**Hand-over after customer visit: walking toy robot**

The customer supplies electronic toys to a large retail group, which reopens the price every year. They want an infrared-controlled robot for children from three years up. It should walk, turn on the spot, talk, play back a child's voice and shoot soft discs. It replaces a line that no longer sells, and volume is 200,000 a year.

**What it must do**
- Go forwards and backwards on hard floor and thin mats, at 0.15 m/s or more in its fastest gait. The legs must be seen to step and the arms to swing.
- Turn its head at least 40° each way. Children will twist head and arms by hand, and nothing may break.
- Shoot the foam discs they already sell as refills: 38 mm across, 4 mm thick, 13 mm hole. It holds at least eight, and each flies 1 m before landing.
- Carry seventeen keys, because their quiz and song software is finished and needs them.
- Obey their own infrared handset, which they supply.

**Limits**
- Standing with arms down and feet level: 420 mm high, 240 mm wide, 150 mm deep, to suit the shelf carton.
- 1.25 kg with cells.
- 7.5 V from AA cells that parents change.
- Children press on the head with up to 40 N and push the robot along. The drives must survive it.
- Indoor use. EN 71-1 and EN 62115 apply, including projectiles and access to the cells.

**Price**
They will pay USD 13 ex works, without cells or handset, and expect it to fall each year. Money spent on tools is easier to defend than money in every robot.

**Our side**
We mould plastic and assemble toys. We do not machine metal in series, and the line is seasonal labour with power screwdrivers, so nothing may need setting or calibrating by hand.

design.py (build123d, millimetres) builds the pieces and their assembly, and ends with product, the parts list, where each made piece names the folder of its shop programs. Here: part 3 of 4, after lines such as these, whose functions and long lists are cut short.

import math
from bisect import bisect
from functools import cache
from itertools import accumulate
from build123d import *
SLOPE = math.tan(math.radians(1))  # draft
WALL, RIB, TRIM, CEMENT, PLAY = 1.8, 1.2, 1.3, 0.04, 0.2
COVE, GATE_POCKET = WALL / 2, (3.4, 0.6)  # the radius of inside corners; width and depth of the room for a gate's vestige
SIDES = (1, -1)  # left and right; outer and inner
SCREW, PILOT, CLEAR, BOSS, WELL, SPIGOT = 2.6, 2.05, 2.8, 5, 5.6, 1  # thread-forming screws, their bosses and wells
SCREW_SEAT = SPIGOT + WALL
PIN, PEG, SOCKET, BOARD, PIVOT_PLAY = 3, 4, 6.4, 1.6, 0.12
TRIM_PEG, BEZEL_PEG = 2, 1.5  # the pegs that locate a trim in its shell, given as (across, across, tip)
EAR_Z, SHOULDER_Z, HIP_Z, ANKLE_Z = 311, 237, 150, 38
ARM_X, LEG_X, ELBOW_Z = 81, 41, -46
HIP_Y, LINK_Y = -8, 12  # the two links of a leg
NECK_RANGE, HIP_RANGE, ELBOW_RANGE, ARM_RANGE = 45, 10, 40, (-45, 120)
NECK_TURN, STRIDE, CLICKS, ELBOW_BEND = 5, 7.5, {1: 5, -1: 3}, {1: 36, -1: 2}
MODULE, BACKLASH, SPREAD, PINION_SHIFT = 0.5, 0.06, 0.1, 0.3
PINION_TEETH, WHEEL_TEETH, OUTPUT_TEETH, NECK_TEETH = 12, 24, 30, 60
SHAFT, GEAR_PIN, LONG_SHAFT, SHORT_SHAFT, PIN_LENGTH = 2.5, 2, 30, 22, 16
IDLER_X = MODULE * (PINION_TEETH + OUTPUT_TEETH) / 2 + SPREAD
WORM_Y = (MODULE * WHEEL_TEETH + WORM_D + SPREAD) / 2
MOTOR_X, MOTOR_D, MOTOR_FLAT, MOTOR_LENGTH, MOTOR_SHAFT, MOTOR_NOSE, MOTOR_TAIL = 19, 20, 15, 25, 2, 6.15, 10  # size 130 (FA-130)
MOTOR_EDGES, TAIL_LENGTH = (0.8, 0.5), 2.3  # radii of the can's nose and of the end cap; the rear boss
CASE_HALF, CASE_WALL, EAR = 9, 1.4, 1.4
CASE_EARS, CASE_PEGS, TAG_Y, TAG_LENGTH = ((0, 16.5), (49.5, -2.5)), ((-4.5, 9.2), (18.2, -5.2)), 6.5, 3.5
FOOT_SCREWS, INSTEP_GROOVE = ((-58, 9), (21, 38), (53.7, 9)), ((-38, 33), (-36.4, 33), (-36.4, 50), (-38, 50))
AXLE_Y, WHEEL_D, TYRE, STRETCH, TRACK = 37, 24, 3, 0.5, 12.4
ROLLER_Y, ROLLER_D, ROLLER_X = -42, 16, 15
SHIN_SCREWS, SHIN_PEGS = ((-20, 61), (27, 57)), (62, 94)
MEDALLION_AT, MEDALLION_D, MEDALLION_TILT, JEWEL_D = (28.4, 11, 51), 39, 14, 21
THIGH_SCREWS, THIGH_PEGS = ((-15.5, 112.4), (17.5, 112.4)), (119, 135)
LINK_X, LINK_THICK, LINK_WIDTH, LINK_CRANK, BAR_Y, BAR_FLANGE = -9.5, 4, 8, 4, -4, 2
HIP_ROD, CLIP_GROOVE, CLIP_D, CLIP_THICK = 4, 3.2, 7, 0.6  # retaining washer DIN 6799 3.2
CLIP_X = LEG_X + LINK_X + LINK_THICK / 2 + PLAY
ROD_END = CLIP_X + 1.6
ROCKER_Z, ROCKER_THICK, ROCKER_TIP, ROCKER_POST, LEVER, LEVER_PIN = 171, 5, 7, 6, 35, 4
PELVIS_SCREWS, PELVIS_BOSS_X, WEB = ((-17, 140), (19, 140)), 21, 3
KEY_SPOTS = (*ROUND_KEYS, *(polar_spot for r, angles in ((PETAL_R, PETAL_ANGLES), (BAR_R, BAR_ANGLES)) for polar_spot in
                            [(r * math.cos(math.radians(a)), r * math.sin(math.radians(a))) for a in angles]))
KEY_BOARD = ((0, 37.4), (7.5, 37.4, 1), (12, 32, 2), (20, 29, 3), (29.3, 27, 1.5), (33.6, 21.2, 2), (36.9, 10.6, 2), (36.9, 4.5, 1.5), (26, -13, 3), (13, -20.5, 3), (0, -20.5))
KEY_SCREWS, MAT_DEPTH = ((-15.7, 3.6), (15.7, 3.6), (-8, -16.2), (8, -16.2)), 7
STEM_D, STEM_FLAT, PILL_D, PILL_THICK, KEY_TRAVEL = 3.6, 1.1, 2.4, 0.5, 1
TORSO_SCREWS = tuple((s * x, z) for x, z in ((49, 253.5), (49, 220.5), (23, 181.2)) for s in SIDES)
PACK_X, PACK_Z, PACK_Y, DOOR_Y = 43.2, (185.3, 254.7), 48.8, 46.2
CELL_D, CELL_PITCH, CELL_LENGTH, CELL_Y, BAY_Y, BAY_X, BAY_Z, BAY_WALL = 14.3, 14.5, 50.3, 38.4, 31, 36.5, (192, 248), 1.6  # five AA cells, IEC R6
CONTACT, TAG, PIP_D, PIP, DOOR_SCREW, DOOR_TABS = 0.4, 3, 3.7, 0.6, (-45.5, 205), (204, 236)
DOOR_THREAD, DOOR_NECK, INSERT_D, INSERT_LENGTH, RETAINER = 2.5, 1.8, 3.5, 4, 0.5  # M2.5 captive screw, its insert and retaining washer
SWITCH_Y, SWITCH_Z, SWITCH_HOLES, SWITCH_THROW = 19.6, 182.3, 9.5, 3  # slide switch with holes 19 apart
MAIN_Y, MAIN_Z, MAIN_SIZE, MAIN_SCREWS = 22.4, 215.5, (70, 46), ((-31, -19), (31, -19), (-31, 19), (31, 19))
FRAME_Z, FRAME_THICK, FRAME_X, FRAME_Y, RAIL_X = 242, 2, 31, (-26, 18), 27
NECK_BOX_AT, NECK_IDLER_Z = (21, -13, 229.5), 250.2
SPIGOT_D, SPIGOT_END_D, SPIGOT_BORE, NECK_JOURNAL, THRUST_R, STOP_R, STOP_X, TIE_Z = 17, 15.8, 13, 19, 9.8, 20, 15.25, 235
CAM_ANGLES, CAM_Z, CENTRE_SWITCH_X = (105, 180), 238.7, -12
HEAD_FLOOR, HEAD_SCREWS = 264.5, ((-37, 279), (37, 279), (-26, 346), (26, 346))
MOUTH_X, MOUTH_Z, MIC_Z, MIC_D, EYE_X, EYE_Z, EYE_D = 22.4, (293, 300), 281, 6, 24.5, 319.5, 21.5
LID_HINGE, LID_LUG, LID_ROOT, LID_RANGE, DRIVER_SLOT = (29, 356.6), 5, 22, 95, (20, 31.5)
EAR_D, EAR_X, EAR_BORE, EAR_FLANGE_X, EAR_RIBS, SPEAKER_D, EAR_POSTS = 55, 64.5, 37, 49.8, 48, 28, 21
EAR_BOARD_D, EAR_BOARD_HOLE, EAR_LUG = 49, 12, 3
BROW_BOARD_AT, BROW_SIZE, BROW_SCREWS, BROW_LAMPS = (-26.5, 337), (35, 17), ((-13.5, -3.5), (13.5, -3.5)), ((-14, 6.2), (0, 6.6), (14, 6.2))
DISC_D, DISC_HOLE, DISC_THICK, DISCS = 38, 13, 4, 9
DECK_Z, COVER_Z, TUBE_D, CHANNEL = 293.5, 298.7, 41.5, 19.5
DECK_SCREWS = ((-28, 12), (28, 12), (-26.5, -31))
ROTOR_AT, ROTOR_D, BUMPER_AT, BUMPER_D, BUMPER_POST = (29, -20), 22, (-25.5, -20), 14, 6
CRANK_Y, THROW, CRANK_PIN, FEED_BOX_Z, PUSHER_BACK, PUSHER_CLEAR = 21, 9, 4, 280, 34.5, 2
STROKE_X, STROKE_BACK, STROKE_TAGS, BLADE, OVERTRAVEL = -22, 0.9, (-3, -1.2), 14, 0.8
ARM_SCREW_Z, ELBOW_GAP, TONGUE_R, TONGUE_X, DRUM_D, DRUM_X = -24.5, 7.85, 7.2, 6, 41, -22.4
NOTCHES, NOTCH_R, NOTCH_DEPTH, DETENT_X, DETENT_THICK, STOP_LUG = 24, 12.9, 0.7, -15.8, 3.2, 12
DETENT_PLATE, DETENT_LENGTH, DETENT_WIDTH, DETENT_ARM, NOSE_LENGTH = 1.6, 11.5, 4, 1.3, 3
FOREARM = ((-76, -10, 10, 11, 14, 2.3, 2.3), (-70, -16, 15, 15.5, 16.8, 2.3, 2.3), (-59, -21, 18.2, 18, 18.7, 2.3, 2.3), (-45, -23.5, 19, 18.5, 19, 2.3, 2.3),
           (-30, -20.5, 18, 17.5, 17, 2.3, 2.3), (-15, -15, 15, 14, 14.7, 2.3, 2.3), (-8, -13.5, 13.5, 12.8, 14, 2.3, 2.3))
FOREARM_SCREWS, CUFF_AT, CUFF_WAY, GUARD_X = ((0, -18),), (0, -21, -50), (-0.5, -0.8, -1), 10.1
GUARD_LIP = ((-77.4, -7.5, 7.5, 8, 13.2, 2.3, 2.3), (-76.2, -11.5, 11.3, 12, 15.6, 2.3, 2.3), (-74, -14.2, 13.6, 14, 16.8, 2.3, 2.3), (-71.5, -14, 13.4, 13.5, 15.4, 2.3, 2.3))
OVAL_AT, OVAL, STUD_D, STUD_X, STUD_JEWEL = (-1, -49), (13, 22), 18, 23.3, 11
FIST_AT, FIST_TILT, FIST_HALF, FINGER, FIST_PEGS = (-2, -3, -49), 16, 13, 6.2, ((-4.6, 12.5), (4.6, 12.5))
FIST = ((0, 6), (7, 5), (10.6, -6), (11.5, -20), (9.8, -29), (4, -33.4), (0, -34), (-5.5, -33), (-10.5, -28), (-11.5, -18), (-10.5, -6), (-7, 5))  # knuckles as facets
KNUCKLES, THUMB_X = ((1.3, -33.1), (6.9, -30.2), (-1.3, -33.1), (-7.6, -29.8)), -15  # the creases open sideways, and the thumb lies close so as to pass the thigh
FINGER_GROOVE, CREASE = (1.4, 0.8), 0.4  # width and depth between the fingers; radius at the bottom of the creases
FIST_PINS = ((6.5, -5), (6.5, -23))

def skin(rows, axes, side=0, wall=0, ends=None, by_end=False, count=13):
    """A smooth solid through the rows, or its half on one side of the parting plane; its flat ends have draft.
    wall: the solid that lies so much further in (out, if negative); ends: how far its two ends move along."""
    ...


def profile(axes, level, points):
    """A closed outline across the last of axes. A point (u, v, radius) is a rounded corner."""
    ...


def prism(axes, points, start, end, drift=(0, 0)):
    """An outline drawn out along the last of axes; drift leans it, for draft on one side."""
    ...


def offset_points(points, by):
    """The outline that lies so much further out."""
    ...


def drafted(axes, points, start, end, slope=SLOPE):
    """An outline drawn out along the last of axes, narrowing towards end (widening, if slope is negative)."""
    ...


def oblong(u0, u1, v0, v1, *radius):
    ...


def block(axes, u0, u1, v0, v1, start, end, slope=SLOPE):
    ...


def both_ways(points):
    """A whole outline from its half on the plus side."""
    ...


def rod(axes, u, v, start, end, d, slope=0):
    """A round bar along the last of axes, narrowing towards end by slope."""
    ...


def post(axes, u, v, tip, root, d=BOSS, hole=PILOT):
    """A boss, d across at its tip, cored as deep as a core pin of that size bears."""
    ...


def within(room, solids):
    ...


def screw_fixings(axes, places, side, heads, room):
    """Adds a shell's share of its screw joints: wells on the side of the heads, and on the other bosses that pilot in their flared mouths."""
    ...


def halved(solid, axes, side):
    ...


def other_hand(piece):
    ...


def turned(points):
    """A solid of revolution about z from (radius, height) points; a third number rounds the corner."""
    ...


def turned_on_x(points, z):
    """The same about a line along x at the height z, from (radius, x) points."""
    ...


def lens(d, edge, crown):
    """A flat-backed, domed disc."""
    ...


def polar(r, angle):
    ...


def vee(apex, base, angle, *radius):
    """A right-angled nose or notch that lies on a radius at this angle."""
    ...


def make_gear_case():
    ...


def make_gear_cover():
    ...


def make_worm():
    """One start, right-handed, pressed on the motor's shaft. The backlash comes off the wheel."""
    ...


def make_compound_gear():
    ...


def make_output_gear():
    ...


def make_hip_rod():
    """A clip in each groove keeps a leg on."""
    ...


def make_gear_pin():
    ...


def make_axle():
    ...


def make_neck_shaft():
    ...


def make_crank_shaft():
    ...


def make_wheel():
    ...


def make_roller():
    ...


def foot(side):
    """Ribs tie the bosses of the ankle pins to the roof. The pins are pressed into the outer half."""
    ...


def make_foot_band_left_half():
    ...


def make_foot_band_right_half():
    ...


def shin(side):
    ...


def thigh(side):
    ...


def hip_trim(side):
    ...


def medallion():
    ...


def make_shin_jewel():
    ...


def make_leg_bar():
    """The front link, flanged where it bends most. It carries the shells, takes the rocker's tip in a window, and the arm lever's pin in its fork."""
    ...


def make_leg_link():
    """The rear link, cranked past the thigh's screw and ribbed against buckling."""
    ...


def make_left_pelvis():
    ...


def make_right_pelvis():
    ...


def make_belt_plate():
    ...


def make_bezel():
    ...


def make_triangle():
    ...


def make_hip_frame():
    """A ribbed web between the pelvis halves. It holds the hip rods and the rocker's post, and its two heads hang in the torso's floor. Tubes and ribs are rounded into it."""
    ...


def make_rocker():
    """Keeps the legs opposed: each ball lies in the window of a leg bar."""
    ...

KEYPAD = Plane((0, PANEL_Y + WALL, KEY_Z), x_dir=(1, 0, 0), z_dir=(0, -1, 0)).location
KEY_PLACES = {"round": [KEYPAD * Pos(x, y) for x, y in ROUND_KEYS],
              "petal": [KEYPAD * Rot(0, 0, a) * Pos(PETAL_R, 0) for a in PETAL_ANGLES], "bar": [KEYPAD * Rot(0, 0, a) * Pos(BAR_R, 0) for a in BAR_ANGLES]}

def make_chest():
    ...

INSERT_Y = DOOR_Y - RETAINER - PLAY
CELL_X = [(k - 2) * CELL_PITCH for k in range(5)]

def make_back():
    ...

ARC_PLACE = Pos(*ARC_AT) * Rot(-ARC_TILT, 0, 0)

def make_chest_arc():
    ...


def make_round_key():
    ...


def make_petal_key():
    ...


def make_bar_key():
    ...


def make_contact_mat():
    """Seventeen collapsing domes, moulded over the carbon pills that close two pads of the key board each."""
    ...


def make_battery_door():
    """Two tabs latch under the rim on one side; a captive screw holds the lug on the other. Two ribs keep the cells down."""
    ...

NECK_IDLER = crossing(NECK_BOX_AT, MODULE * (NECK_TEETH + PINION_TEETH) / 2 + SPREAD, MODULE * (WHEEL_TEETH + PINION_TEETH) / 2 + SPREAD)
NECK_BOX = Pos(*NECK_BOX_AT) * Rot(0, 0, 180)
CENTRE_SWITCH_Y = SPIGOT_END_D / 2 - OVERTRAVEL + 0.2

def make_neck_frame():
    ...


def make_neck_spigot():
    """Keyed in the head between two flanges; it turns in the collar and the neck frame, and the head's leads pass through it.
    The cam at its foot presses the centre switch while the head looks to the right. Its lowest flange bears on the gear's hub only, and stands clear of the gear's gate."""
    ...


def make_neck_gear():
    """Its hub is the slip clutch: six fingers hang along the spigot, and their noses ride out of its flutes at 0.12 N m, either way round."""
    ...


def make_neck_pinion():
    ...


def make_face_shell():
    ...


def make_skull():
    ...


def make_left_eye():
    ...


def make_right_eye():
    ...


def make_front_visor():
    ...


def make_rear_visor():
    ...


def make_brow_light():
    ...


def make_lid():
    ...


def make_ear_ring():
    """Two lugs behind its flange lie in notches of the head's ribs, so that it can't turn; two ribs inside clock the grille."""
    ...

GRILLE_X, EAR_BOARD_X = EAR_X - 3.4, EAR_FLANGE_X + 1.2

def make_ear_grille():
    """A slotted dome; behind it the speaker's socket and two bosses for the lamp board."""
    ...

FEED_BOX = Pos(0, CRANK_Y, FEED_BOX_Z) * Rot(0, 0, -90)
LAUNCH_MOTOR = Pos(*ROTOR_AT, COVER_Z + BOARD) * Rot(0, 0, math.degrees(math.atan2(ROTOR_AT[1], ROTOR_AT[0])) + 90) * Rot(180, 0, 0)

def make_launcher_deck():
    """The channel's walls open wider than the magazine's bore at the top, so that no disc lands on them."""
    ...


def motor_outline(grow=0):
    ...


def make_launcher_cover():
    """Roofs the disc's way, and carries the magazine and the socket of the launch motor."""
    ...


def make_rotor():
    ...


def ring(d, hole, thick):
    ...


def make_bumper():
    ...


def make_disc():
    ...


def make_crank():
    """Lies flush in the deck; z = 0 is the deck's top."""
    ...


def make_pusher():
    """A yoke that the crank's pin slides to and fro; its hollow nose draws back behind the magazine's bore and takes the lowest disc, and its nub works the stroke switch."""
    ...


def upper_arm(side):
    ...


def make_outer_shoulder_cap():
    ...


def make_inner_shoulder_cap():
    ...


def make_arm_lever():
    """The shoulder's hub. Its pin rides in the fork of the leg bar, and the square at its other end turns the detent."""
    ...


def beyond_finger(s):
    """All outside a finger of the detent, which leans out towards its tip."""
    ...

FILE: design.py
def make_detent():
    """Two fingers stand along the axis and click in the arm's notches with 0.1 of preload. They let go at 0.1 N m either way, three times what the arm's weight asks.
    The plate keeps the arm on the lever, and the lug behind it is the arm's stop."""
    rim, root, half = NOTCH_R - 0.5, DETENT_X + DETENT_PLATE, DETENT_WIDTH / 2
    tip = root + DETENT_LENGTH
    with BuildPart() as part:
        add([rod("yzx", 0, 0, DETENT_X, root, 2 * rim), rod("yzx", 0, 0, DETENT_X, DETENT_X + DETENT_THICK, 9.8)])
        add([beyond_finger(s).moved(Pos(0, -s * DETENT_ARM, 0)) & block("yzx", -15, 15, -half, half, root, tip, 0.55 * SLOPE) for s in SIDES])
        add([beyond_finger(s) for s in SIDES], mode=Mode.SUBTRACT)
        add([prism("yzx", vee(NOTCH_R + NOTCH_DEPTH + 0.1, rim - 0.5, a, 0.4), tip - NOSE_LENGTH, tip) for a in (0, 180)])
        add(prism("yzx", [polar(r, 90 + s * STOP_LUG) for r, s in ((9.4, -1), (12.2, -1), (12.2, 1), (9.4, 1))], DETENT_X, DETENT_X - 3))
        add([block("yzx", -3.05, 3.05, -3.05, 3.05, DETENT_X, DETENT_X + 1.9, 0), rod("yzx", 0, 0, DETENT_X, DETENT_X + 4, CLEAR)], mode=Mode.SUBTRACT)
    return part.part


# ---------------------------------------------------------------- Forearm: the origin lies on the elbow's axis
FIST_PLACE = Pos(*FIST_AT) * Rot(-FIST_TILT, 0, 0)


def cuff():
    """The opening for the fist. The shell beyond it guards the back of the hand."""
    return Solid.make_cylinder(70, 60, Plane(CUFF_AT, z_dir=CUFF_WAY)) & rod("yzx", 0, 0, GUARD_X, -80, 400)


def tongue(side, inset=0):
    r = TONGUE_R - inset
    return drafted("yzx", [(r, FOREARM[-1][0] - 1 - inset), (r, r, r - 0.1), (-r, r, r - 0.1), (-r, FOREARM[-1][0] - 1 - inset)], 0, side * (TONGUE_X - inset))


def stud(inset=0):
    r, top = STUD_D / 2 - inset, STUD_X - 1.5 * inset
    return turned_on_x([(0, 10), (r + 0.2, 10), (r, top, 2.4 - inset), (0, top)], OVAL_AT[1]).moved(Pos(0, OVAL_AT[0], 0))


def forearm(side):
    room, top = skin(FOREARM, "zyx", 0, WALL / 2), FOREARM[-1][0]
    with BuildPart() as part:
        add(skin(FOREARM, "zyx", side))
        add(skin(FOREARM, "zyx", side, -0.9) & block("yzx", -30, 30, top - 3.8, top - 0.5, 0, side * 20))
        add([tongue(side), skin(GUARD_LIP, "zyx", side, count=7)] + [stud()] * (side > 0))
        add([skin(FOREARM, "zyx", side, WALL), tongue(side, 1.5)] + [stud(1.6)] * (side > 0), mode=Mode.SUBTRACT)
        add(rod("yzx", 0, 0, 0, side * (TONGUE_X - 1), BOSS + 2.8, -SLOPE))
        add([rod("yzx", 0, 0, 0, side * TONGUE_X, BOSS + 0.5, 0.55 * SLOPE), cuff()], mode=Mode.SUBTRACT)
        screw_fixings("yzx", FOREARM_SCREWS, side, -1, room)
        pegs = [(FIST_PLACE * Pos(side * 1.6, y, z)).position for y, z in FIST_PEGS]
        add(within(room, [post("yzx", p.Y, p.Z, p.X, side * 40, BOSS + 0.4, PIN + 0.15) for p in pegs]))
        if side > 0:
            add([rod("yzx", *OVAL_AT, STUD_X - 0.8, STUD_X, STUD_JEWEL + PLAY), rod("yzx", *OVAL_AT, STUD_X - 0.8 - GATE_POCKET[1], STUD_X, GATE_POCKET[0])], mode=Mode.SUBTRACT)
    return part.part


def oval_blank():
    outline = Face(Wire(Edge.make_ellipse(OVAL[1], OVAL[0], Plane((5, *OVAL_AT), x_dir=(0, 0, 1), z_dir=(1, 0, 0)))))
    return (skin(FOREARM, "zyx", 1, -1.5) & Solid.extrude(outline, (25, 0, 0))).cut(rod("yzx", *OVAL_AT, 0, 30, STUD_D + 0.4))


def oval():
    with BuildPart() as part:
        add(oval_blank())
        add(skin(FOREARM, "zyx", 1, -CEMENT), mode=Mode.SUBTRACT)
    return part.part


def make_arm_jewel():
    return lens(STUD_JEWEL, 1, 1.4)


@cache
def fist_body(wall=0):
    """Four fingers side by side along y, with a round-bottomed groove between each two."""
    def wire(y, size=1, groove=0):
        outline = offset_points(FIST, -1.25 * wall - 12 * (1 - size))
        return Wire.make_polygon([(q[0], y, q[1]) if p[1] < -15 else (p[0], y, p[1]) for p, q in zip(outline, offset_points(outline, -groove))])

    half, (wide, deep) = FIST_HALF - wall, FINGER_GROOVE
    grooves = [] if wall else [[wire(k * FINGER + e * wide / 2, 1, deep * (e == 0)) for e in (-1, 0, 1)] for k in (-1, 0, 1)]
    rows = [[wire(-half, 0.8)], [wire(2.4 - half)], *grooves, [wire(half - 2.4)], [wire(half, 0.8)]]
    first, *rest = [Solid.make_loft([a[-1], b[0]], ruled=True) for a, b in zip(rows, rows[1:])] + [Solid.make_loft(groove) for groove in grooves]
    body = first.fuse(*rest)
    sides = [(-20, -half + 0.7), (0, -half + 0.1), (20, -half + 0.7), (20, half - 0.7), (0, half - 0.1), (-20, half - 0.7)]
    return body & prism("xyz", sides, -40, 10)


def thumb(wall=0):
    body = drafted("yzx", offset_points([(-12, -9, 4.8), (0.5, -12, 4.8), (-0.5, -27, 4.8), (-12, -25.5, 4.8)], -wall), -5, wall + THUMB_X, 2 * SLOPE)
    return body.fillet(4 - wall, body.faces().sort_by(Axis.X)[0].edges())


def fist(side):
    room = offset(fist_body(WALL + COVE).solid(), 1.1 * COVE)
    with BuildPart() as part:
        add(halved(fist_body(), "yzx", side))
        if side < 0:
            add(thumb())
        add(prism("yzx", [(-7, 4.5), (7, 4.5), (8, 16, 3), (-8, 16, 3)], 0, side * 1.6))
        add([rod("yzx", y, z, 0, side * 4.4, PIN) for y, z in FIST_PEGS])
        add([room] + [thumb(1.6)] * (side < 0), mode=Mode.SUBTRACT)
        add([prism("xzy", [(x, z, CREASE), (x + side * 9, z + 9 * SLOPE), (x + side * 9, -40), (x, -40)], -20, 20) for x, z in KNUCKLES if x * side > 0], mode=Mode.SUBTRACT)
        add(within(fist_body(WALL / 2), [post("yzx", y, z, 0, side * 15, TRIM_PEG + 2.4, TRIM_PEG + 0.1) if side < 0 else rod("yzx", y, z, 0, 15, 3, -SLOPE) for y, z in FIST_PINS]))
        if side > 0:
            add([rod("yzx", y, z, 0, -2.5, TRIM_PEG, SLOPE) for y, z in FIST_PINS])
    return part.part


# ---------------------------------------------------------------- Left and right pieces
@cache
def make_left_outer_foot():
    return foot(1)


def make_right_outer_foot():
    return other_hand(make_left_outer_foot())


@cache
def make_left_inner_foot():
    return foot(-1)


def make_right_inner_foot():
    return other_hand(make_left_inner_foot())


@cache
def make_left_outer_shin():
    return shin(1)


def make_right_outer_shin():
    return other_hand(make_left_outer_shin())


@cache
def make_left_inner_shin():
    return shin(-1)


def make_right_inner_shin():
    return other_hand(make_left_inner_shin())


@cache
def make_left_outer_thigh():
    return thigh(1)


def make_right_outer_thigh():
    return other_hand(make_left_outer_thigh())


@cache
def make_left_inner_thigh():
    return thigh(-1)


def make_right_inner_thigh():
    return other_hand(make_left_inner_thigh())


@cache
def make_left_outer_arm():
    return upper_arm(1)


def make_right_outer_arm():
    return other_hand(make_left_outer_arm())


@cache
def make_left_inner_arm():
    return upper_arm(-1)


def make_right_inner_arm():
    return other_hand(make_left_inner_arm())


@cache
def make_left_outer_forearm():
    return forearm(1)


def make_right_outer_forearm():
    return other_hand(make_left_outer_forearm())


@cache
def make_left_inner_forearm():
    return forearm(-1)


def make_right_inner_forearm():
    return other_hand(make_left_inner_forearm())


@cache
def make_left_outer_fist():
    return fist(1)


def make_right_outer_fist():
    return other_hand(make_left_outer_fist())


@cache
def make_left_inner_fist():
    return fist(-1)


def make_right_inner_fist():
    return other_hand(make_left_inner_fist())


@cache
def make_left_outer_hip_trim():
    return hip_trim(1)


def make_right_outer_hip_trim():
    return other_hand(make_left_outer_hip_trim())


@cache
def make_left_inner_hip_trim():
    return hip_trim(-1)


def make_right_inner_hip_trim():
    return other_hand(make_left_inner_hip_trim())


@cache
def make_left_medallion():
    return medallion()


def make_right_medallion():
    return other_hand(make_left_medallion())


@cache
def make_left_oval():
    return oval()


def make_right_oval():
    return other_hand(make_left_oval())


# ---------------------------------------------------------------- Boards
def board(outline, holes):
    with BuildPart() as part:
        extrude(outline, BOARD, dir=(0, 0, 1))
        for x, y, d in holes:
            with Locations((x, y)):
                Hole(d / 2)
    return part.part


def rounded_plate(width, height):
    return profile("xyz", 0, oblong(-width / 2, width / 2, -height / 2, height / 2, 2))


def make_main_board():
    return board(rounded_plate(*MAIN_SIZE), [(x, y, CLEAR) for x, y in MAIN_SCREWS])


def make_key_board():
    return board(profile("xyz", 0, both_ways(KEY_BOARD)), [(x, y, CLEAR) for x, y in KEY_SCREWS])


def make_brow_board():
    return board(rounded_plate(*BROW_SIZE), [(x, y, CLEAR) for x, y in BROW_SCREWS])


def make_ear_board():
    return board(Face(Wire.make_circle(EAR_BOARD_D / 2)), [(s * EAR_POSTS, 0, CLEAR) for s in SIDES] + [(0, 0, EAR_BOARD_HOLE)])


# ---------------------------------------------------------------- Bought parts
def make_motor():
    with BuildPart() as part:
        extrude(motor_outline(), MOTOR_LENGTH, dir=(0, 0, -1))
        for end, radius in zip((-1, 0), MOTOR_EDGES):
            fillet(part.faces().sort_by(Axis.Z)[end].edges(), radius)
        add([rod("xyz", 0, 0, 1.6, 0, MOTOR_NOSE), rod("xyz", 0, 0, -MOTOR_LENGTH, -MOTOR_LENGTH - TAIL_LENGTH, MOTOR_TAIL)])
        add([block("xyz", s * TAG_Y - 1, s * TAG_Y + 1, -0.2, 0.2, -MOTOR_LENGTH, -MOTOR_LENGTH - TAG_LENGTH, 0) for s in SIDES])
        add(rod("xyz", 0, 0, 2, -MOTOR_LENGTH - 1, MOTOR_SHAFT + 0.06), mode=Mode.SUBTRACT)
    return part.part


def make_motor_shaft():
    with BuildPart() as part:
        add(rod("xyz", 0, 0, 9.5, -MOTOR_LENGTH - 0.9, MOTOR_SHAFT))
    return part.part


def make_speaker():
    return turned([(0, -0.8), (SPEAKER_D / 2 - 1.6, -0.8), (SPEAKER_D / 2 - 1.6, 0), (SPEAKER_D / 2, 0), (SPEAKER_D / 2, -2.4), (8, -3.4), (8, -5.6), (0, -5.6)])


def make_microphone():
    return turned([(0, 0), (MIC_D / 2, 0), (MIC_D / 2, 2.7, 0.3), (0, 2.7)])


def make_power_switch():
    with BuildPart() as part:
        add([block("xyz", -SWITCH_HOLES - 2.3, SWITCH_HOLES + 2.3, -3.5, 3.5, 0, -0.6, 0), block("xyz", -6.3, 6.3, -3.3, 3.3, 0, -6, 0)])
        add([block("xyz", x - 0.6, x + 0.6, -0.2, 0.2, -6, -9, 0) for x in (-4, 0, 4)])
        add([block("xyz", -3, 3, -1.55, 1.55, 0, -3.05, 0), *(rod("xyz", s * SWITCH_HOLES, 0, 0, -1, CLEAR) for s in SIDES)], mode=Mode.SUBTRACT)
    return part.part


def make_switch_knob():
    with BuildPart() as part:
        add(block("xyz", -1.5, 1.5, -1.5, 1.5, -3, 14, 0))
    return part.part


def make_leaf_switch():
    with BuildPart() as part:
        add([block("xyz", -7, 0, -3.6, STROKE_BACK, 0, 4, 0), *(block("xyz", -9.5, -7, y, y + 0.2, 1, 3, 0) for y in STROKE_TAGS)])
    return part.part


def make_switch_blade():
    """Drawn free. The pusher's nub bends one at the end of each stroke, the spigot's cam the other."""
    with BuildPart() as part:
        add(block("xyz", 0, BLADE, 0, 0.2, 0.4, 2.8, 0))
    return part.part


def make_cable_tie():
    with BuildPart() as part:
        add([rod("xyz", 0, 0, 0, 2.5, 8.4), block("xyz", -8, -3.6, -2, 2, -0.9, 3.4, 0)])
        Hole(3.2)
    return part.part


def o_ring(bore, cord):
    with BuildPart() as part:
        Torus((bore + cord) / 2, cord / 2)
    return part.part


def make_hip_clip():
    with BuildPart() as part:
        with BuildSketch():
            Circle(CLIP_D / 2)
            Circle(CLIP_GROOVE / 2, mode=Mode.SUBTRACT)
            Rectangle(CLIP_D, 2.7, align=(Align.MIN, Align.CENTER), mode=Mode.SUBTRACT)
        extrude(amount=CLIP_THICK)
    return part.part


def dowel(d, length):
    return turned([(0, 0), (d / 2 - 0.2, 0), (d / 2, 0.2), (d / 2, length - 0.2), (d / 2 - 0.2, length), (0, length)])


def contact(cells):
    """A plate under so many cells. For each it has a pip, which meets the cell's cap or has the spring crimped round it, and a tag that is pressed through the bay's floor."""
    half, low, tall = (cells - 1) * CELL_PITCH / 2 + 5.5, BAY_WALL / 2, 2 * (CELL_Y - BAY_Y) - 1.5
    tags = [p for k in range(cells) for x in [(k - (cells - 1) / 2) * CELL_PITCH] for p in (
        (x - TAG / 2 - 0.03, low), (x - TAG / 2 - 0.03, -3), (x - 0.9, -4.5), (x + 0.9, -4.5), (x + TAG / 2 + 0.03, -3), (x + TAG / 2 + 0.03, low))]
    with BuildPart() as part:
        extrude(profile("xyz", 0, [(-half, low), *tags, (half, low), (half, tall, 2), (-half, tall, 2)]), CONTACT, dir=(0, 0, 1))
        with Locations((0, CELL_Y - BAY_Y)), GridLocations(CELL_PITCH, 0, cells, 1):
            add(rod("xyz", 0, 0, CONTACT, CONTACT + PIP, PIP_D))
    return part.part


def make_bridge_contact():
    return contact(2)


def make_end_contact():
    return contact(1)


SPRING_LENGTH = BAY_Z[1] - BAY_Z[0] - 2 * CONTACT - PIP - CELL_LENGTH


def make_cell_spring():
    """Crimped on its plate by the contact's maker; drawn at its fitted length."""
    return ring(4.6, PIP_D - 0.02, SPRING_LENGTH)


def make_contact_pill():
    return turned(oblong(0, PILL_D / 2, 0, PILL_THICK))


def make_door_screw():
    """Waisted under its head, so that the retaining washer keeps it in the door."""
    with BuildPart() as part:
        add(turned([(0, -8), (1, -8), (DOOR_THREAD / 2, -7.7), (DOOR_THREAD / 2, -3.5), (DOOR_NECK / 2, -3.5), (DOOR_NECK / 2, 0), (2.5, 0), (2.5, 1.2), (1.7, 2.1), (0, 2.1)]))
        add([block("xyz", -a, a, -b, b, 2.2, 1.1, 0) for a, b in ((1.3, 0.3), (0.3, 1.3))], mode=Mode.SUBTRACT)
    return part.part


def make_door_insert():
    return turned(oblong(DOOR_THREAD / 2, INSERT_D / 2, -INSERT_LENGTH, 0))


def make_retaining_washer():
    return ring(5, DOOR_NECK + 0.2, RETAINER)


def make_cell():
    return turned([(0, 0), (CELL_D / 2, 0, 0.5), (CELL_D / 2, 49.1, 0.5), (2.55, 49.1), (2.55, CELL_LENGTH), (0, CELL_LENGTH)])


def make_screw(length=8):
    with BuildPart() as part:
        add(turned([(0, -length), (0.25, -length), (SCREW / 2, 2.1 - length), (SCREW / 2, 0), (2.45, 0), (2.45, 1.25), (1.65, 2.16), (0, 2.16)]))
        add([block("xyz", -a, a, -b, b, 2.2, 1.1, 0) for a, b in ((1.3, 0.3), (0.3, 1.3))], mode=Mode.SUBTRACT)
    return part.part


# ---------------------------------------------------------------- Places
def about(y, z, angle):
    return Pos(0, y, z) * Rot(angle, 0, 0) * Pos(0, -y, -z)


def facing(point, way):
    """A place whose z points that way: a screw's head looks along it."""
    return Plane(tuple(point), z_dir=way).location


def lever_angle(leg):
    """How far the fork of a leg at this angle swings the arm lever."""
    t = math.radians(leg)
    return leg - math.degrees(math.asin(((SHOULDER_Z - HIP_Z) * math.sin(t) + HIP_Y * (1 - math.cos(t))) / LEVER))


def meshed(count, phase, centre, other_count, other_centre):
    """The angle of a tooth of the other gear, where this one has a tooth at phase."""
    line = math.degrees(math.atan2(other_centre[1] - centre[1], other_centre[0] - centre[0]))
    return line + 180 + 180 / other_count - (phase - line) * count / other_count


def at(place, *point):
    return [round(v, 3) for v in (place * Pos(*point)).position]


def way(place, *vector):
    return [round(v, 5) for v in (place * Pos(*vector)).position - place.position]


TORSO = Pos(0, 0, (HIP_Z - ANKLE_Z) * (math.cos(math.radians(STRIDE)) - 1))
LEG = {s: TORSO * Pos(s * LEG_X, 0, 0) * about(HIP_Y, HIP_Z, -s * STRIDE) for s in SIDES}
LINK = {s: TORSO * Pos(s * LEG_X, 0, 0) * about(LINK_Y, HIP_Z, -s * STRIDE) for s in SIDES}
SOLE = {s: LEG[s] * about(HIP_Y, ANKLE_Z, s * STRIDE) for s in SIDES}
ROCKER = TORSO * Pos(0, HIP_Y, ROCKER_Z) * Rot(0, 0, math.degrees(math.asin((ROCKER_Z - HIP_Z) * math.tan(math.radians(STRIDE)) / (LEG_X + LINK_X))))
HUB = {s: TORSO * Pos(s * ARM_X, 0, SHOULDER_Z) * Rot(lever_angle(-s * STRIDE), 0, 0) for s in SIDES}
ARM = {s: HUB[s] * Rot(-CLICKS[s] * 360 / NOTCHES, 0, 0) for s in SIDES}
FORE = {s: ARM[s] * Pos(0, 0, ELBOW_Z) * Rot(-ELBOW_BEND[s], 0, 0) for s in SIDES}
HAND = {s: FORE[s] * Pos(s * FIST_AT[0], *FIST_AT[1:]) * Rot(-FIST_TILT, 0, 0) for s in SIDES}
TURN = {1: Rot(0, 0, 0), -1: Rot(0, 0, 180)}  # a piece that serves both sides is turned round for the right
SHIELD = {s: LEG[s] * Pos(s * MEDALLION_AT[0], *MEDALLION_AT[1:]) * Rot(0, s * (90 - MEDALLION_TILT), 0) for s in SIDES}
HEAD_AT = TORSO * Rot(0, 0, NECK_TURN)
EARS = {s: HEAD_AT * Plane((0, 0, EAR_Z), x_dir=(0, s, 0), z_dir=(s, 0, 0)).location for s in SIDES}
BOXES = [*(SOLE[s] * Plane((0, AXLE_Y, WHEEL_D / 2), x_dir=(0, -1, 0), z_dir=(-1, 0, 0)).location for s in SIDES), TORSO * NECK_BOX, HEAD_AT * FEED_BOX]
BOX_MOTOR = Plane((MOTOR_X, WORM_Y, 0), x_dir=(0, 1, 0), z_dir=(-1, 0, 0)).location
BOX_WORM = BOX_MOTOR * Pos(0, 0, MOTOR_X - IDLER_X - 3.5 * math.pi * MODULE)
MOTORS = [*(box * BOX_MOTOR for box in BOXES), HEAD_AT * LAUNCH_MOTOR]
BOX_SCREW_SIDES = (1, -1, -1, -1)
IDLER_TURN = meshed(NECK_TEETH, NECK_TURN, (0, 0), PINION_TEETH, NECK_IDLER) - 180 / PINION_TEETH
PINION_TURN = meshed(WHEEL_TEETH, IDLER_TURN + 180 / WHEEL_TEETH, NECK_IDLER, PINION_TEETH, NECK_BOX_AT)
ROTOR = HEAD_AT * Pos(*ROTOR_AT, (DECK_Z + COVER_Z) / 2 - 0.2)
upright = lambda x, y, z: Plane((x, y, z), x_dir=(1, 0, 0), z_dir=(0, -1, 0)).location
MAIN_BOARD, KEY_BOARD_AT = TORSO * upright(0, MAIN_Y, MAIN_Z), TORSO * KEYPAD * Pos(0, 0, -MAT_DEPTH - BOARD)
BROW_BOARD = HEAD_AT * upright(0, *BROW_BOARD_AT)
SWITCH = TORSO * Plane((0, SWITCH_Y, SWITCH_Z), x_dir=(1, 0, 0), z_dir=(0, 1, 0)).location
STROKE_SWITCH = HEAD_AT * Pos(STROKE_X, PUSHER_BACK, DECK_Z)
CENTRE_SWITCH = TORSO * Pos(CENTRE_SWITCH_X, CENTRE_SWITCH_Y, FRAME_Z) * Rot(180, 0, 0)
on_door_screw = lambda y: TORSO * facing((DOOR_SCREW[0], y, DOOR_SCREW[1]), (0, 1, 0))
BAY_LOW, BAY_HIGH = BAY_Z[0] + CONTACT, BAY_Z[1] - CONTACT
plate = lambda x, top: TORSO * Pos(x, BAY_Y, BAY_Z[top]) * Rot(0, 180 * top, 0)
minus_end = lambda k: TORSO * facing((CELL_X[k], CELL_Y, BAY_HIGH if k % 2 else BAY_LOW), (0, 0, -1 if k % 2 else 1))
inner_screws = lambda place, s, spots, x=0: [place * facing((-s * (SCREW_SEAT + x), y, z), (-s, 0, 0)) for y, z in spots]

if __name__ == "__main__":
    screw, left_band, right_band = make_screw(), make_foot_band_left_half(), make_foot_band_right_half()
    case, cover, worm, compound, output, motor, motor_shaft = (
        make_gear_case(), make_gear_cover(), make_worm(), make_compound_gear(), make_output_gear(), make_motor(), make_motor_shaft())
    bar, link, wheel, roller, axle, shin_jewel = make_leg_bar(), make_leg_link(), make_wheel(), make_roller(), make_axle(), make_shin_jewel()
    lever, detent, outer_cap, inner_cap, arm_jewel = make_arm_lever(), make_detent(), make_outer_shoulder_cap(), make_inner_shoulder_cap(), make_arm_jewel()
    round_key, petal_key, bar_key, bridge, end_contact = make_round_key(), make_petal_key(), make_bar_key(), make_bridge_contact(), make_end_contact()
    ear_ring, grille, ear_board, speaker, disc, cell, spring = make_ear_ring(), make_ear_grille(), make_ear_board(), make_speaker(), make_disc(), make_cell(), make_cell_spring()
    tyre, elbow_ring = o_ring(WHEEL_D - 2 * TYRE, TYRE), o_ring(BOSS, 1.5)
    gear_pin, hip_rod, hip_clip, ankle_pin, roller_axle = make_gear_pin(), make_hip_rod(), make_hip_clip(), dowel(PIN, PIN_LENGTH), dowel(PIN, 40)
    pill, leaf_switch, blade = make_contact_pill(), make_leaf_switch(), make_switch_blade()
    assembly = Compound(children=[
        TORSO * make_chest(),  # Chest-1
        TORSO * make_back(),  # Back-1
        TORSO * ARC_PLACE * make_chest_arc(),  # Chest arc-1
        *[TORSO * place * round_key for place in KEY_PLACES["round"]],  # Round key
        *[TORSO * place * petal_key for place in KEY_PLACES["petal"]],  # Petal key
        *[TORSO * place * bar_key for place in KEY_PLACES["bar"]],  # Bar key
        TORSO * KEYPAD * Pos(0, 0, -MAT_DEPTH) * make_contact_mat(),  # Contact mat-1
        *[TORSO * KEYPAD * Pos(x, y, KEY_TRAVEL - MAT_DEPTH) * pill for x, y in KEY_SPOTS],  # Contact pill
        KEY_BOARD_AT * make_key_board(),  # Key board-1
        *[KEY_BOARD_AT * facing((x, y, 0), (0, 0, -1)) * screw for x, y in KEY_SCREWS],  # Key board screw
        MAIN_BOARD * make_main_board(),  # Main board-1
        *[MAIN_BOARD * Pos(x, y, BOARD) * screw for x, y in MAIN_SCREWS],  # Main board screw
        SWITCH * make_power_switch(),  # Power switch-1
        SWITCH * Pos(SWITCH_THROW / 2, 0, 0) * make_switch_knob(),  # Switch knob-1
        *[SWITCH * facing((s * SWITCH_HOLES, 0, -0.6), (0, 0, -1)) * screw for s in SIDES],  # Switch screw
        *[plate(CELL_X[k] + CELL_PITCH / 2, k % 2 == 0) * bridge for k in range(4)],  # Bridge contact
        *[plate(CELL_X[k], k == 4) * end_contact for k in (0, 4)],  # End contact
        *[minus_end(k) * spring for k in range(5)],  # Cell spring
        *[minus_end(k) * Pos(0, 0, SPRING_LENGTH) * cell for k in range(5)],  # Cell
        TORSO * make_battery_door(),  # Battery door-1
        on_door_screw(DOOR_Y + 2) * make_door_screw(),  # Door screw-1
        on_door_screw(DOOR_Y - RETAINER - 0.1) * make_retaining_washer(),  # Retaining washer-1
        on_door_screw(INSERT_Y) * make_door_insert(),  # Door insert-1
        *[TORSO * facing((x, SCREW_SEAT, z), (0, 1, 0)) * screw for x, z in TORSO_SCREWS],  # Torso screw
        TORSO * make_left_pelvis(),  # Left pelvis-1
        TORSO * make_right_pelvis(),  # Right pelvis-1
        *[place * screw for place in inner_screws(TORSO, 1, PELVIS_SCREWS, WEB / 2)],  # Pelvis screw
        TORSO * make_belt_plate(),  # Belt plate-1
        TORSO * make_bezel(),  # Bezel-1
        TORSO * make_triangle(),  # Triangle-1
        TORSO * make_hip_frame(),  # Hip frame-1
        *[TORSO * facing((-ROD_END, y, HIP_Z), (1, 0, 0)) * hip_rod for y in (HIP_Y, LINK_Y)],  # Hip rod
        *[TORSO * Plane((s * CLIP_X, y, HIP_Z), x_dir=way(LEG[s], 0, 0, -1), z_dir=(s, 0, 0)).location * hip_clip for s in SIDES for y in (HIP_Y, LINK_Y)],  # Hip clip
        ROCKER * make_rocker(),  # Rocker-1
        *[box * case for box in BOXES],  # Gear case
        *[box * cover for box in BOXES],  # Gear cover
        *[place * motor for place in MOTORS],  # Motor
        *[place * motor_shaft for place in MOTORS],  # Motor shaft
        *[box * BOX_WORM * worm for box in BOXES],  # Worm
        *[box * Pos(IDLER_X, 0, 0) * compound for box in BOXES],  # Compound gear
        TORSO * Pos(*NECK_IDLER, NECK_IDLER_Z) * Rot(0, 0, IDLER_TURN) * compound,  # Compound gear-5
        *[box * Pos(IDLER_X, 0, -PIN_LENGTH / 2) * gear_pin for box in BOXES],  # Gear pin
        TORSO * Pos(*NECK_IDLER, FRAME_Z - 3) * gear_pin,  # Gear pin-5
        *[box * output for box in BOXES],  # Output gear

        *[box * facing((u, v, s * EAR), (0, 0, s)) * screw for box, s in zip(BOXES, BOX_SCREW_SIDES) for u, v in CASE_EARS],  # Gearbox screw
        *[box * Pos(0, 0, -LONG_SHAFT / 2) * axle for box in BOXES[:2]],  # Axle
        *[box * facing((0, 0, s * TRACK), (0, 0, s)) * wheel for box in BOXES[:2] for s in SIDES],  # Wheel
        *[box * Pos(0, 0, s * TRACK) * tyre for box in BOXES[:2] for s in SIDES],  # Tyre
        *[SOLE[s] * facing((k * 0.1, ROLLER_Y, ROLLER_D / 2), (k, 0, 0)) * roller for s in SIDES for k in SIDES],  # Roller
        *[SOLE[s] * facing((-20, ROLLER_Y, ROLLER_D / 2), (1, 0, 0)) * roller_axle for s in SIDES],  # Roller axle
        *[SOLE[s] * facing((0, y, ANKLE_Z), (-s, 0, 0)) * ankle_pin for s in SIDES for y in (HIP_Y, LINK_Y)],  # Ankle pin
        SOLE[1] * make_left_outer_foot(),  # Left outer foot-1
        SOLE[1] * make_left_inner_foot(),  # Left inner foot-1
        SOLE[-1] * make_right_outer_foot(),  # Right outer foot-1
        SOLE[-1] * make_right_inner_foot(),  # Right inner foot-1
        *[SOLE[s] * left_band for s in SIDES],  # Foot band left half
        *[SOLE[s] * right_band for s in SIDES],  # Foot band right half
        *[place * screw for s in SIDES for place in inner_screws(SOLE[s], s, FOOT_SCREWS)],  # Foot screw
        *[LEG[s] * Pos(s * LINK_X, 0, 0) * bar for s in SIDES],  # Leg bar
        *[LINK[s] * Pos(s * LINK_X, 0, 0) * link for s in SIDES],  # Leg link
        LEG[1] * make_left_outer_shin(),  # Left outer shin-1
        LEG[1] * make_left_inner_shin(),  # Left inner shin-1
        LEG[-1] * make_right_outer_shin(),  # Right outer shin-1
        LEG[-1] * make_right_inner_shin(),  # Right inner shin-1
        *[place * screw for s in SIDES for place in inner_screws(LEG[s], s, SHIN_SCREWS)],  # Shin screw
        SHIELD[1] * make_left_medallion(),  # Left medallion-1
        SHIELD[-1] * make_right_medallion(),  # Right medallion-1
        *[SHIELD[s] * Pos(0, 0, 1.6) * shin_jewel for s in SIDES],  # Shin jewel
        LEG[1] * make_left_outer_thigh(),  # Left outer thigh-1
        LEG[1] * make_left_inner_thigh(),  # Left inner thigh-1
        LEG[-1] * make_right_outer_thigh(),  # Right outer thigh-1
        LEG[-1] * make_right_inner_thigh(),  # Right inner thigh-1
        *[place * screw for s in SIDES for place in inner_screws(LEG[s], s, THIGH_SCREWS)],  # Thigh screw
        LEG[1] * make_left_outer_hip_trim(),  # Left outer hip trim-1
        LEG[1] * make_left_inner_hip_trim(),  # Left inner hip trim-1
        LEG[-1] * make_right_outer_hip_trim(),  # Right outer hip trim-1
        LEG[-1] * make_right_inner_hip_trim(),  # Right inner hip trim-1
        *[HUB[s] * TURN[s] * lever for s in SIDES],  # Arm lever
        *[HUB[s] * TURN[s] * detent for s in SIDES],  # Detent
        *[HUB[s] * facing((s * (DETENT_X + DETENT_THICK), 0, 0), (s, 0, 0)) * screw for s in SIDES],  # Detent screw
        ARM[1] * make_left_outer_arm(),  # Left outer arm-1
        ARM[1] * make_left_inner_arm(),  # Left inner arm-1
        ARM[-1] * make_right_outer_arm(),  # Right outer arm-1
        ARM[-1] * make_right_inner_arm(),  # Right inner arm-1
        *[ARM[s] * TURN[s] * outer_cap for s in SIDES],  # Outer shoulder cap
        *[ARM[s] * TURN[s] * inner_cap for s in SIDES],  # Inner shoulder cap
        *[place * screw for s in SIDES for place in inner_screws(ARM[s], s, [(0, ARM_SCREW_Z)]) + inner_screws(ARM[s], s, [(0, ELBOW_Z)], TONGUE_X)],  # Arm screw
        *[ARM[s] * facing((s * (TONGUE_X + 0.6), 0, ELBOW_Z), (s, 0, 0)) * elbow_ring for s in SIDES],  # Elbow friction ring
        FORE[1] * make_left_outer_forearm(),  # Left outer forearm-1
        FORE[1] * make_left_inner_forearm(),  # Left inner forearm-1
        FORE[-1] * make_right_outer_forearm(),  # Right outer forearm-1
        FORE[-1] * make_right_inner_forearm(),  # Right inner forearm-1
        *[place * screw for s in SIDES for place in inner_screws(FORE[s], s, FOREARM_SCREWS)],  # Forearm screw
        FORE[1] * make_left_oval(),  # Left oval-1
        FORE[-1] * make_right_oval(),  # Right oval-1
        *[FORE[s] * facing((s * (STUD_X - 0.8), *OVAL_AT), (s, 0, 0)) * arm_jewel for s in SIDES],  # Arm jewel
        HAND[1] * make_left_outer_fist(),  # Left outer fist-1
        HAND[1] * make_left_inner_fist(),  # Left inner fist-1
        HAND[-1] * make_right_outer_fist(),  # Right outer fist-1
        HAND[-1] * make_right_inner_fist(),  # Right inner fist-1
        TORSO * make_neck_frame(),  # Neck frame-1
        BOXES[2] * Pos(0, 0, 0.5 - CASE_HALF) * make_neck_shaft(),  # Neck shaft-1
        TORSO * Pos(*NECK_BOX_AT[:2], NECK_IDLER_Z) * Rot(0, 0, PINION_TURN) * make_neck_pinion(),  # Neck pinion-1
        TORSO * Pos(0, 0, TIE_Z) * make_cable_tie(),  # Cable tie-1
        HEAD_AT * make_neck_gear(),  # Neck gear-1
        HEAD_AT * make_neck_spigot(),  # Neck spigot-1
        HEAD_AT * make_face_shell(),  # Face shell-1
        HEAD_AT * make_skull(),  # Skull-1
        *[HEAD_AT * facing((x, SCREW_SEAT, z), (0, 1, 0)) * screw for x, z in HEAD_SCREWS],  # Head screw
        HEAD_AT * make_left_eye(),  # Left eye-1
        HEAD_AT * make_right_eye(),  # Right eye-1
        HEAD_AT * make_front_visor(),  # Front visor-1
        HEAD_AT * make_rear_visor(),  # Rear visor-1
        HEAD_AT * make_brow_light(),  # Brow light-1
        HEAD_AT * make_lid(),  # Lid-1
        HEAD_AT * facing((PIN_LENGTH / 2, *LID_HINGE), (-1, 0, 0)) * gear_pin,  # Lid pin-1
        BROW_BOARD * make_brow_board(),  # Brow board-1
        *[BROW_BOARD * facing((x, y, 0), (0, 0, -1)) * screw for x, y in BROW_SCREWS],  # Brow screw
        HEAD_AT * upright(0, -39.8, MIC_Z) * make_microphone(),  # Microphone-1
        *[EARS[s] * ear_ring for s in SIDES],  # Ear ring
        *[EARS[s] * grille for s in SIDES],  # Ear grille
        *[EARS[s] * Pos(0, 0, GRILLE_X - 1.3 - CEMENT) * speaker for s in SIDES],  # Speaker
        *[EARS[s] * Pos(0, 0, EAR_BOARD_X) * ear_board for s in SIDES],  # Ear board
        *[EARS[s] * facing((k * EAR_POSTS, 0, EAR_BOARD_X), (0, 0, -1)) * screw for s in SIDES for k in SIDES],  # Ear screw
        HEAD_AT * make_launcher_deck(),  # Launcher deck-1
        HEAD_AT * make_launcher_cover(),  # Launcher cover-1
        *[HEAD_AT * Pos(x, y, COVER_Z + BOARD) * screw for x, y in DECK_SCREWS],  # Deck screw
        ROTOR * make_rotor(),  # Rotor-1
        ROTOR * o_ring(ROTOR_D - 2 * TYRE, TYRE),  # Rotor tyre-1
        HEAD_AT * Pos(*BUMPER_AT, DECK_Z) * make_bumper(),  # Bumper-1
        BOXES[3] * Pos(0, 0, -CASE_HALF) * make_crank_shaft(),  # Crank shaft-1
        HEAD_AT * Pos(0, CRANK_Y, DECK_Z) * make_crank(),  # Crank-1
        HEAD_AT * Pos(0, 0, DECK_Z + 0.05) * make_pusher(),  # Pusher-1
        STROKE_SWITCH * leaf_switch,  # Stroke switch-1
        STROKE_SWITCH * blade,  # Switch blade-1
        CENTRE_SWITCH * leaf_switch,  # Centre switch-1
        CENTRE_SWITCH * blade,  # Switch blade-2
        *[HEAD_AT * Pos(0, 0, DECK_Z + k * DISC_THICK) * disc for k in range(0, DISCS, 2)],  # Yellow disc
        *[HEAD_AT * Pos(0, 0, DECK_Z + k * DISC_THICK) * disc for k in range(1, DISCS, 2)],  # Pink disc
    ])

    # ------------------------------------------------------------ Pieces
    WHITE, BLACK, BLUE, YELLOW, NATURAL, GREY = "#f4f3f1 plastic", "#141414 plastic", "#1463f0 plastic", "#f7c415 plastic", "#ece8dc plastic", "#8e9096 plastic"
    POM, HANDS = "acetal (POM)", {1: "Left", -1: "Right"}
    made = lambda material, finish, *names, **more: {name: {"folder": name.lower().replace(" ", "_"), "material": material, "finish": finish, **more} for name in names}
    bought = lambda what, *names, **more: {name: {"bought": what, **more} for name in names}
    pairs = lambda *names: [f"{hand} {name}" for name in names for hand in HANDS.values()]
    shells = lambda *names: pairs(*(f"{half} {name}" for name in names for half in ("outer", "inner")))
    run = lambda name, first, last: [f"{name}-{k}" for k in range(first, last + 1)]
    MOTOR, SLIDE_SWITCH, LEAF_SWITCH = "brushed DC motor 130, 6 V 9000 rpm 0.3 A, with 100 nF across its tags", "slide switch 30 V 3 A", "leaf switch 12 V 0.1 A"
    CELL_CONTACT = "AA battery contact with solder tags and crimped-on spring, 7.6 free, 5 N"
    pieces = {
        **made("ABS", WHITE, "Chest", "Back", "Battery door", "Bezel", "Face shell", "Skull", "Lid", "Ear grille", *pairs("pelvis"), *shells("foot", "shin", "thigh", "arm", "forearm")),
        **made("ABS", BLACK, "Belt plate", "Foot band left half", "Foot band right half", "Outer shoulder cap", "Inner shoulder cap", *pairs("medallion", "oval"), *shells("hip trim", "fist")),
        **made("PC", BLACK, "Front visor", "Rear visor"), **made("PC", BLUE, "Chest arc", "Brow light", "Ear ring", "Shin jewel", "Arm jewel"),
        **made("ABS", YELLOW, "Round key", "Petal key", "Bar key"), **made("ABS", "#d01c28 plastic", "Triangle"),
        **made("ABS", GREY, *pairs("eye"), "Neck frame", "Launcher deck", "Launcher cover"), **made("PA6-GF30", GREY, "Hip frame", "Leg bar", "Leg link"),
        **made(POM, NATURAL, "Gear case", "Gear cover", "Worm", "Output gear", "Neck gear", "Neck pinion", "Neck spigot", "Wheel", "Roller", "Rocker", "Arm lever", "Rotor", "Crank", "Pusher"),
        **made(POM, NATURAL, "Detent", flexible=True), **made("PA6", NATURAL, "Compound gear"),
        **made("silicone", "light grey rubber", "Contact mat"), **made("rubber NR", "black rubber", "Bumper"),
        **made("foam", "#f0e03c plastic", "Yellow disc", folder="disc"), **made("foam", "#d0205c plastic", "Pink disc", folder="disc"),
        **made("cold-heading steel C10C", "nickel", "Axle", "Neck shaft", "Crank shaft"), **made("cold-heading steel C10C", "nickel", "Gear pin", "Lid pin", folder="gear_pin"),
        **made("bolt steel 23MnB4", "nickel", "Hip rod"),
        **made("FR4", "green plastic", "Main board", "Key board", "Brow board", "Ear board"),
        **bought("TAPPING 2.6x8", *(f"{use} screw" for use in ("Torso", "Pelvis", "Gearbox", "Foot", "Shin", "Thigh", "Detent", "Arm", "Forearm", "Head", "Deck",
                                                               "Key board", "Main board", "Switch", "Brow", "Ear"))),
        **bought("captive screw M2.5x8, cross-recessed pan head", "Door screw", material="steel", finish="nickel", grams=0.4,
                 threads=[{"male": True, "d": DOOR_THREAD, "pitch": 0.45, "from": [0, 0, -3.5], "to": [0, 0, -8]}]),
        **bought("retaining washer for M2.5", "Retaining washer", material="PA6", finish=NATURAL, flexible=True), **bought("INSERT M2.5x4", "Door insert"),
        **bought(CELL_CONTACT, "Bridge contact", "End contact", material="steel", finish="nickel"), **bought(CELL_CONTACT, "Cell spring", material="spring steel", finish="nickel", grams=0.1),
        **bought("conductive carbon pill 2.4 x 0.5", "Contact pill", material="silicone", finish="black rubber"),
        **bought("ISO2338 3x16", "Ankle pin"), **bought("ISO2338 3x40", "Roller axle"), **bought("DIN6799 3.2", "Hip clip", flexible=True),
        **bought("ORING 18x3", "Tyre"), **bought("ORING 16x3", "Rotor tyre"), **bought("ORING 5x1.5", "Elbow friction ring"), **bought("CELL AA", "Cell", grams=23),
        **bought(MOTOR, "Motor", material="steel", finish="zinc steel", grams=16), **bought(MOTOR, "Motor shaft", material="steel", finish="steel", grams=0.9),
        **bought(SLIDE_SWITCH, "Power switch", material="steel", finish="nickel", grams=2), **bought(SLIDE_SWITCH, "Switch knob", material="PA6", finish=WHITE, grams=0.2),
        **bought(LEAF_SWITCH, "Stroke switch", "Centre switch", material="PA6", finish=BLACK, grams=0.2), **bought(LEAF_SWITCH, "Switch blade", material="phosphor bronze", finish="brass", flexible=True),
        **bought("speaker 28 mm, 8 ohm 0.5 W", "Speaker", material="steel", finish="blackened steel", grams=6),
        **bought("cable tie 2.5 x 100", "Cable tie", material="PA6", finish=NATURAL, grams=0.1, flexible=True),
        **bought("electret microphone 6 mm, 3 V", "Microphone", material="aluminium", finish="aluminium", grams=0.3)}

    # ------------------------------------------------------------ Mechanism
    X, Z = [1, 0, 0], [0, 0, 1]
    hinge = lambda name, on, moves, point, axis, **more: {"name": name, "type": "hinge", "on": on, "moves": moves, "at": point, "axis": axis, **more}
    gears = lambda follows, drive, ratio, *between: {"follows": follows, "drive": drive, "ratio": ratio, "between": list(between)}
    put = lambda copies, towards=None, travel=40: {"put": [copies] if isinstance(copies, str) else copies, **({"from": towards, "travel": travel} if towards else {})}
    group = lambda name, *steps: {"group": name, "steps": list(steps)}
    BOX_OUTPUT = {"rated": 0.028, "peak": 0.09}  # 1.06 mN m of the motor, through 60:1 at 44%
    bodies, joints, couples, loops, stops, joins, drives, order = {"torso": ["Chest-1"]}, [], [], [], [], [], [], []

    # The four gearboxes: the body that carries each, its output joint, its shaft and what sits on that
    OUTPUTS = (("left foot", "left wheels", "Axle-1", run("Wheel", 1, 2) + run("Tyre", 1, 2)), ("right foot", "right wheels", "Axle-2", run("Wheel", 3, 4) + run("Tyre", 3, 4)),
               ("torso", "neck pinion", "Neck shaft-1", ["Neck pinion-1"]), ("head", "feed crank", "Crank shaft-1", ["Crank-1"]))
    for k, (box, (carrier, name, spindle, riders)) in enumerate(zip(BOXES, OUTPUTS), 1):
        up = way(box, 0, 0, 1)
        bodies.setdefault(carrier, []).extend([f"Gear case-{k}", f"Gear cover-{k}", f"Motor-{k}", f"Gear pin-{k}", *run("Gearbox screw", 2 * k - 1, 2 * k)])
        bodies |= {name: [spindle, f"Output gear-{k}", *riders], f"{name} compound": [f"Compound gear-{k}"], f"{name} motor": [f"Motor shaft-{k}", f"Worm-{k}"]}
        joints += [hinge(name, carrier, name, at(box, 0, 0, 0), up), hinge(f"{name} compound", carrier, f"{name} compound", at(box, IDLER_X, 0, 0), up),
                   hinge(f"{name} motor", carrier, f"{name} motor", at(box, IDLER_X, WORM_Y, 0), way(box, 1, 0, 0))]
        couples += [gears(f"{name} compound", name, -OUTPUT_TEETH / PINION_TEETH, f"Compound gear-{k}", f"Output gear-{k}"),
                    gears(f"{name} motor", f"{name} compound", WHEEL_TEETH, f"Worm-{k}", f"Compound gear-{k}")]
        joins += [[f"Worm-{k}", f"Motor shaft-{k}", "press"], [f"Gear pin-{k}", f"Gear case-{k}", "press"], *([rider, spindle, "press"] for rider in [f"Output gear-{k}", *riders] if "Tyre" not in rider)]
        order += [group(f"motor {k}", put([f"Motor-{k}", f"Motor shaft-{k}"]), put(f"Worm-{k}", way(box, -1, 0, 0), 12)),
                  group(f"output {k}", put(spindle), put(f"Output gear-{k}", way(box, 0, 0, -1), 25)),
                  group(f"gearbox {k}", put(f"Gear case-{k}"), put(f"Gear pin-{k}", up, 20), put(f"Compound gear-{k}", up, 20), put(f"@motor {k}", up, 25),
                        put(f"@output {k}", up, 30), put(f"Gear cover-{k}", up, 30),
                        *(put(rider, way(box, 0, 0, s), 15) for rider, s in zip(riders, SIDES * 2) if k != 3))]

    # Legs and arms. Each trim and lens is located by pegs, tabs, a sleeve or a recess, and cemented
    order.append(group("pelvis", put("Hip frame-1"), put(run("Hip rod", 1, 2), X, 70), put("Rocker-1", Z, 15), put("Left pelvis-1", X, 60), put("Right pelvis-1", [-1, 0, 0], 60),
                       put(run("Pelvis screw", 1, 2), [-1, 0, 0])))
    joins += [*([rod_, "Hip frame-1", "press"] for rod_ in run("Hip rod", 1, 2)), *([clip, rod_, "snap"] for clip, rod_ in zip(run("Hip clip", 1, 4), 2 * run("Hip rod", 1, 2))),
              ["Belt plate-1", "Left pelvis-1", "glue"], ["Belt plate-1", "Right pelvis-1", "glue"], ["Bezel-1", "Belt plate-1", "glue"], ["Triangle-1", "Belt plate-1", "glue"]]
    bodies["rocker"] = ["Rocker-1"]
    hip_limits = {"range": [STRIDE - HIP_RANGE, STRIDE + HIP_RANGE], "holds_by": "load"}  # the driven feet swing the legs, and their worms hold them
    wander = (ROCKER_Z - HIP_Z) / (LEG_X + LINK_X)  # as a rocker's tip rises in its window, it draws inward so much
    joints.append(hinge("rocker", "torso", "rocker", at(ROCKER, 0, 0, 0), Z))
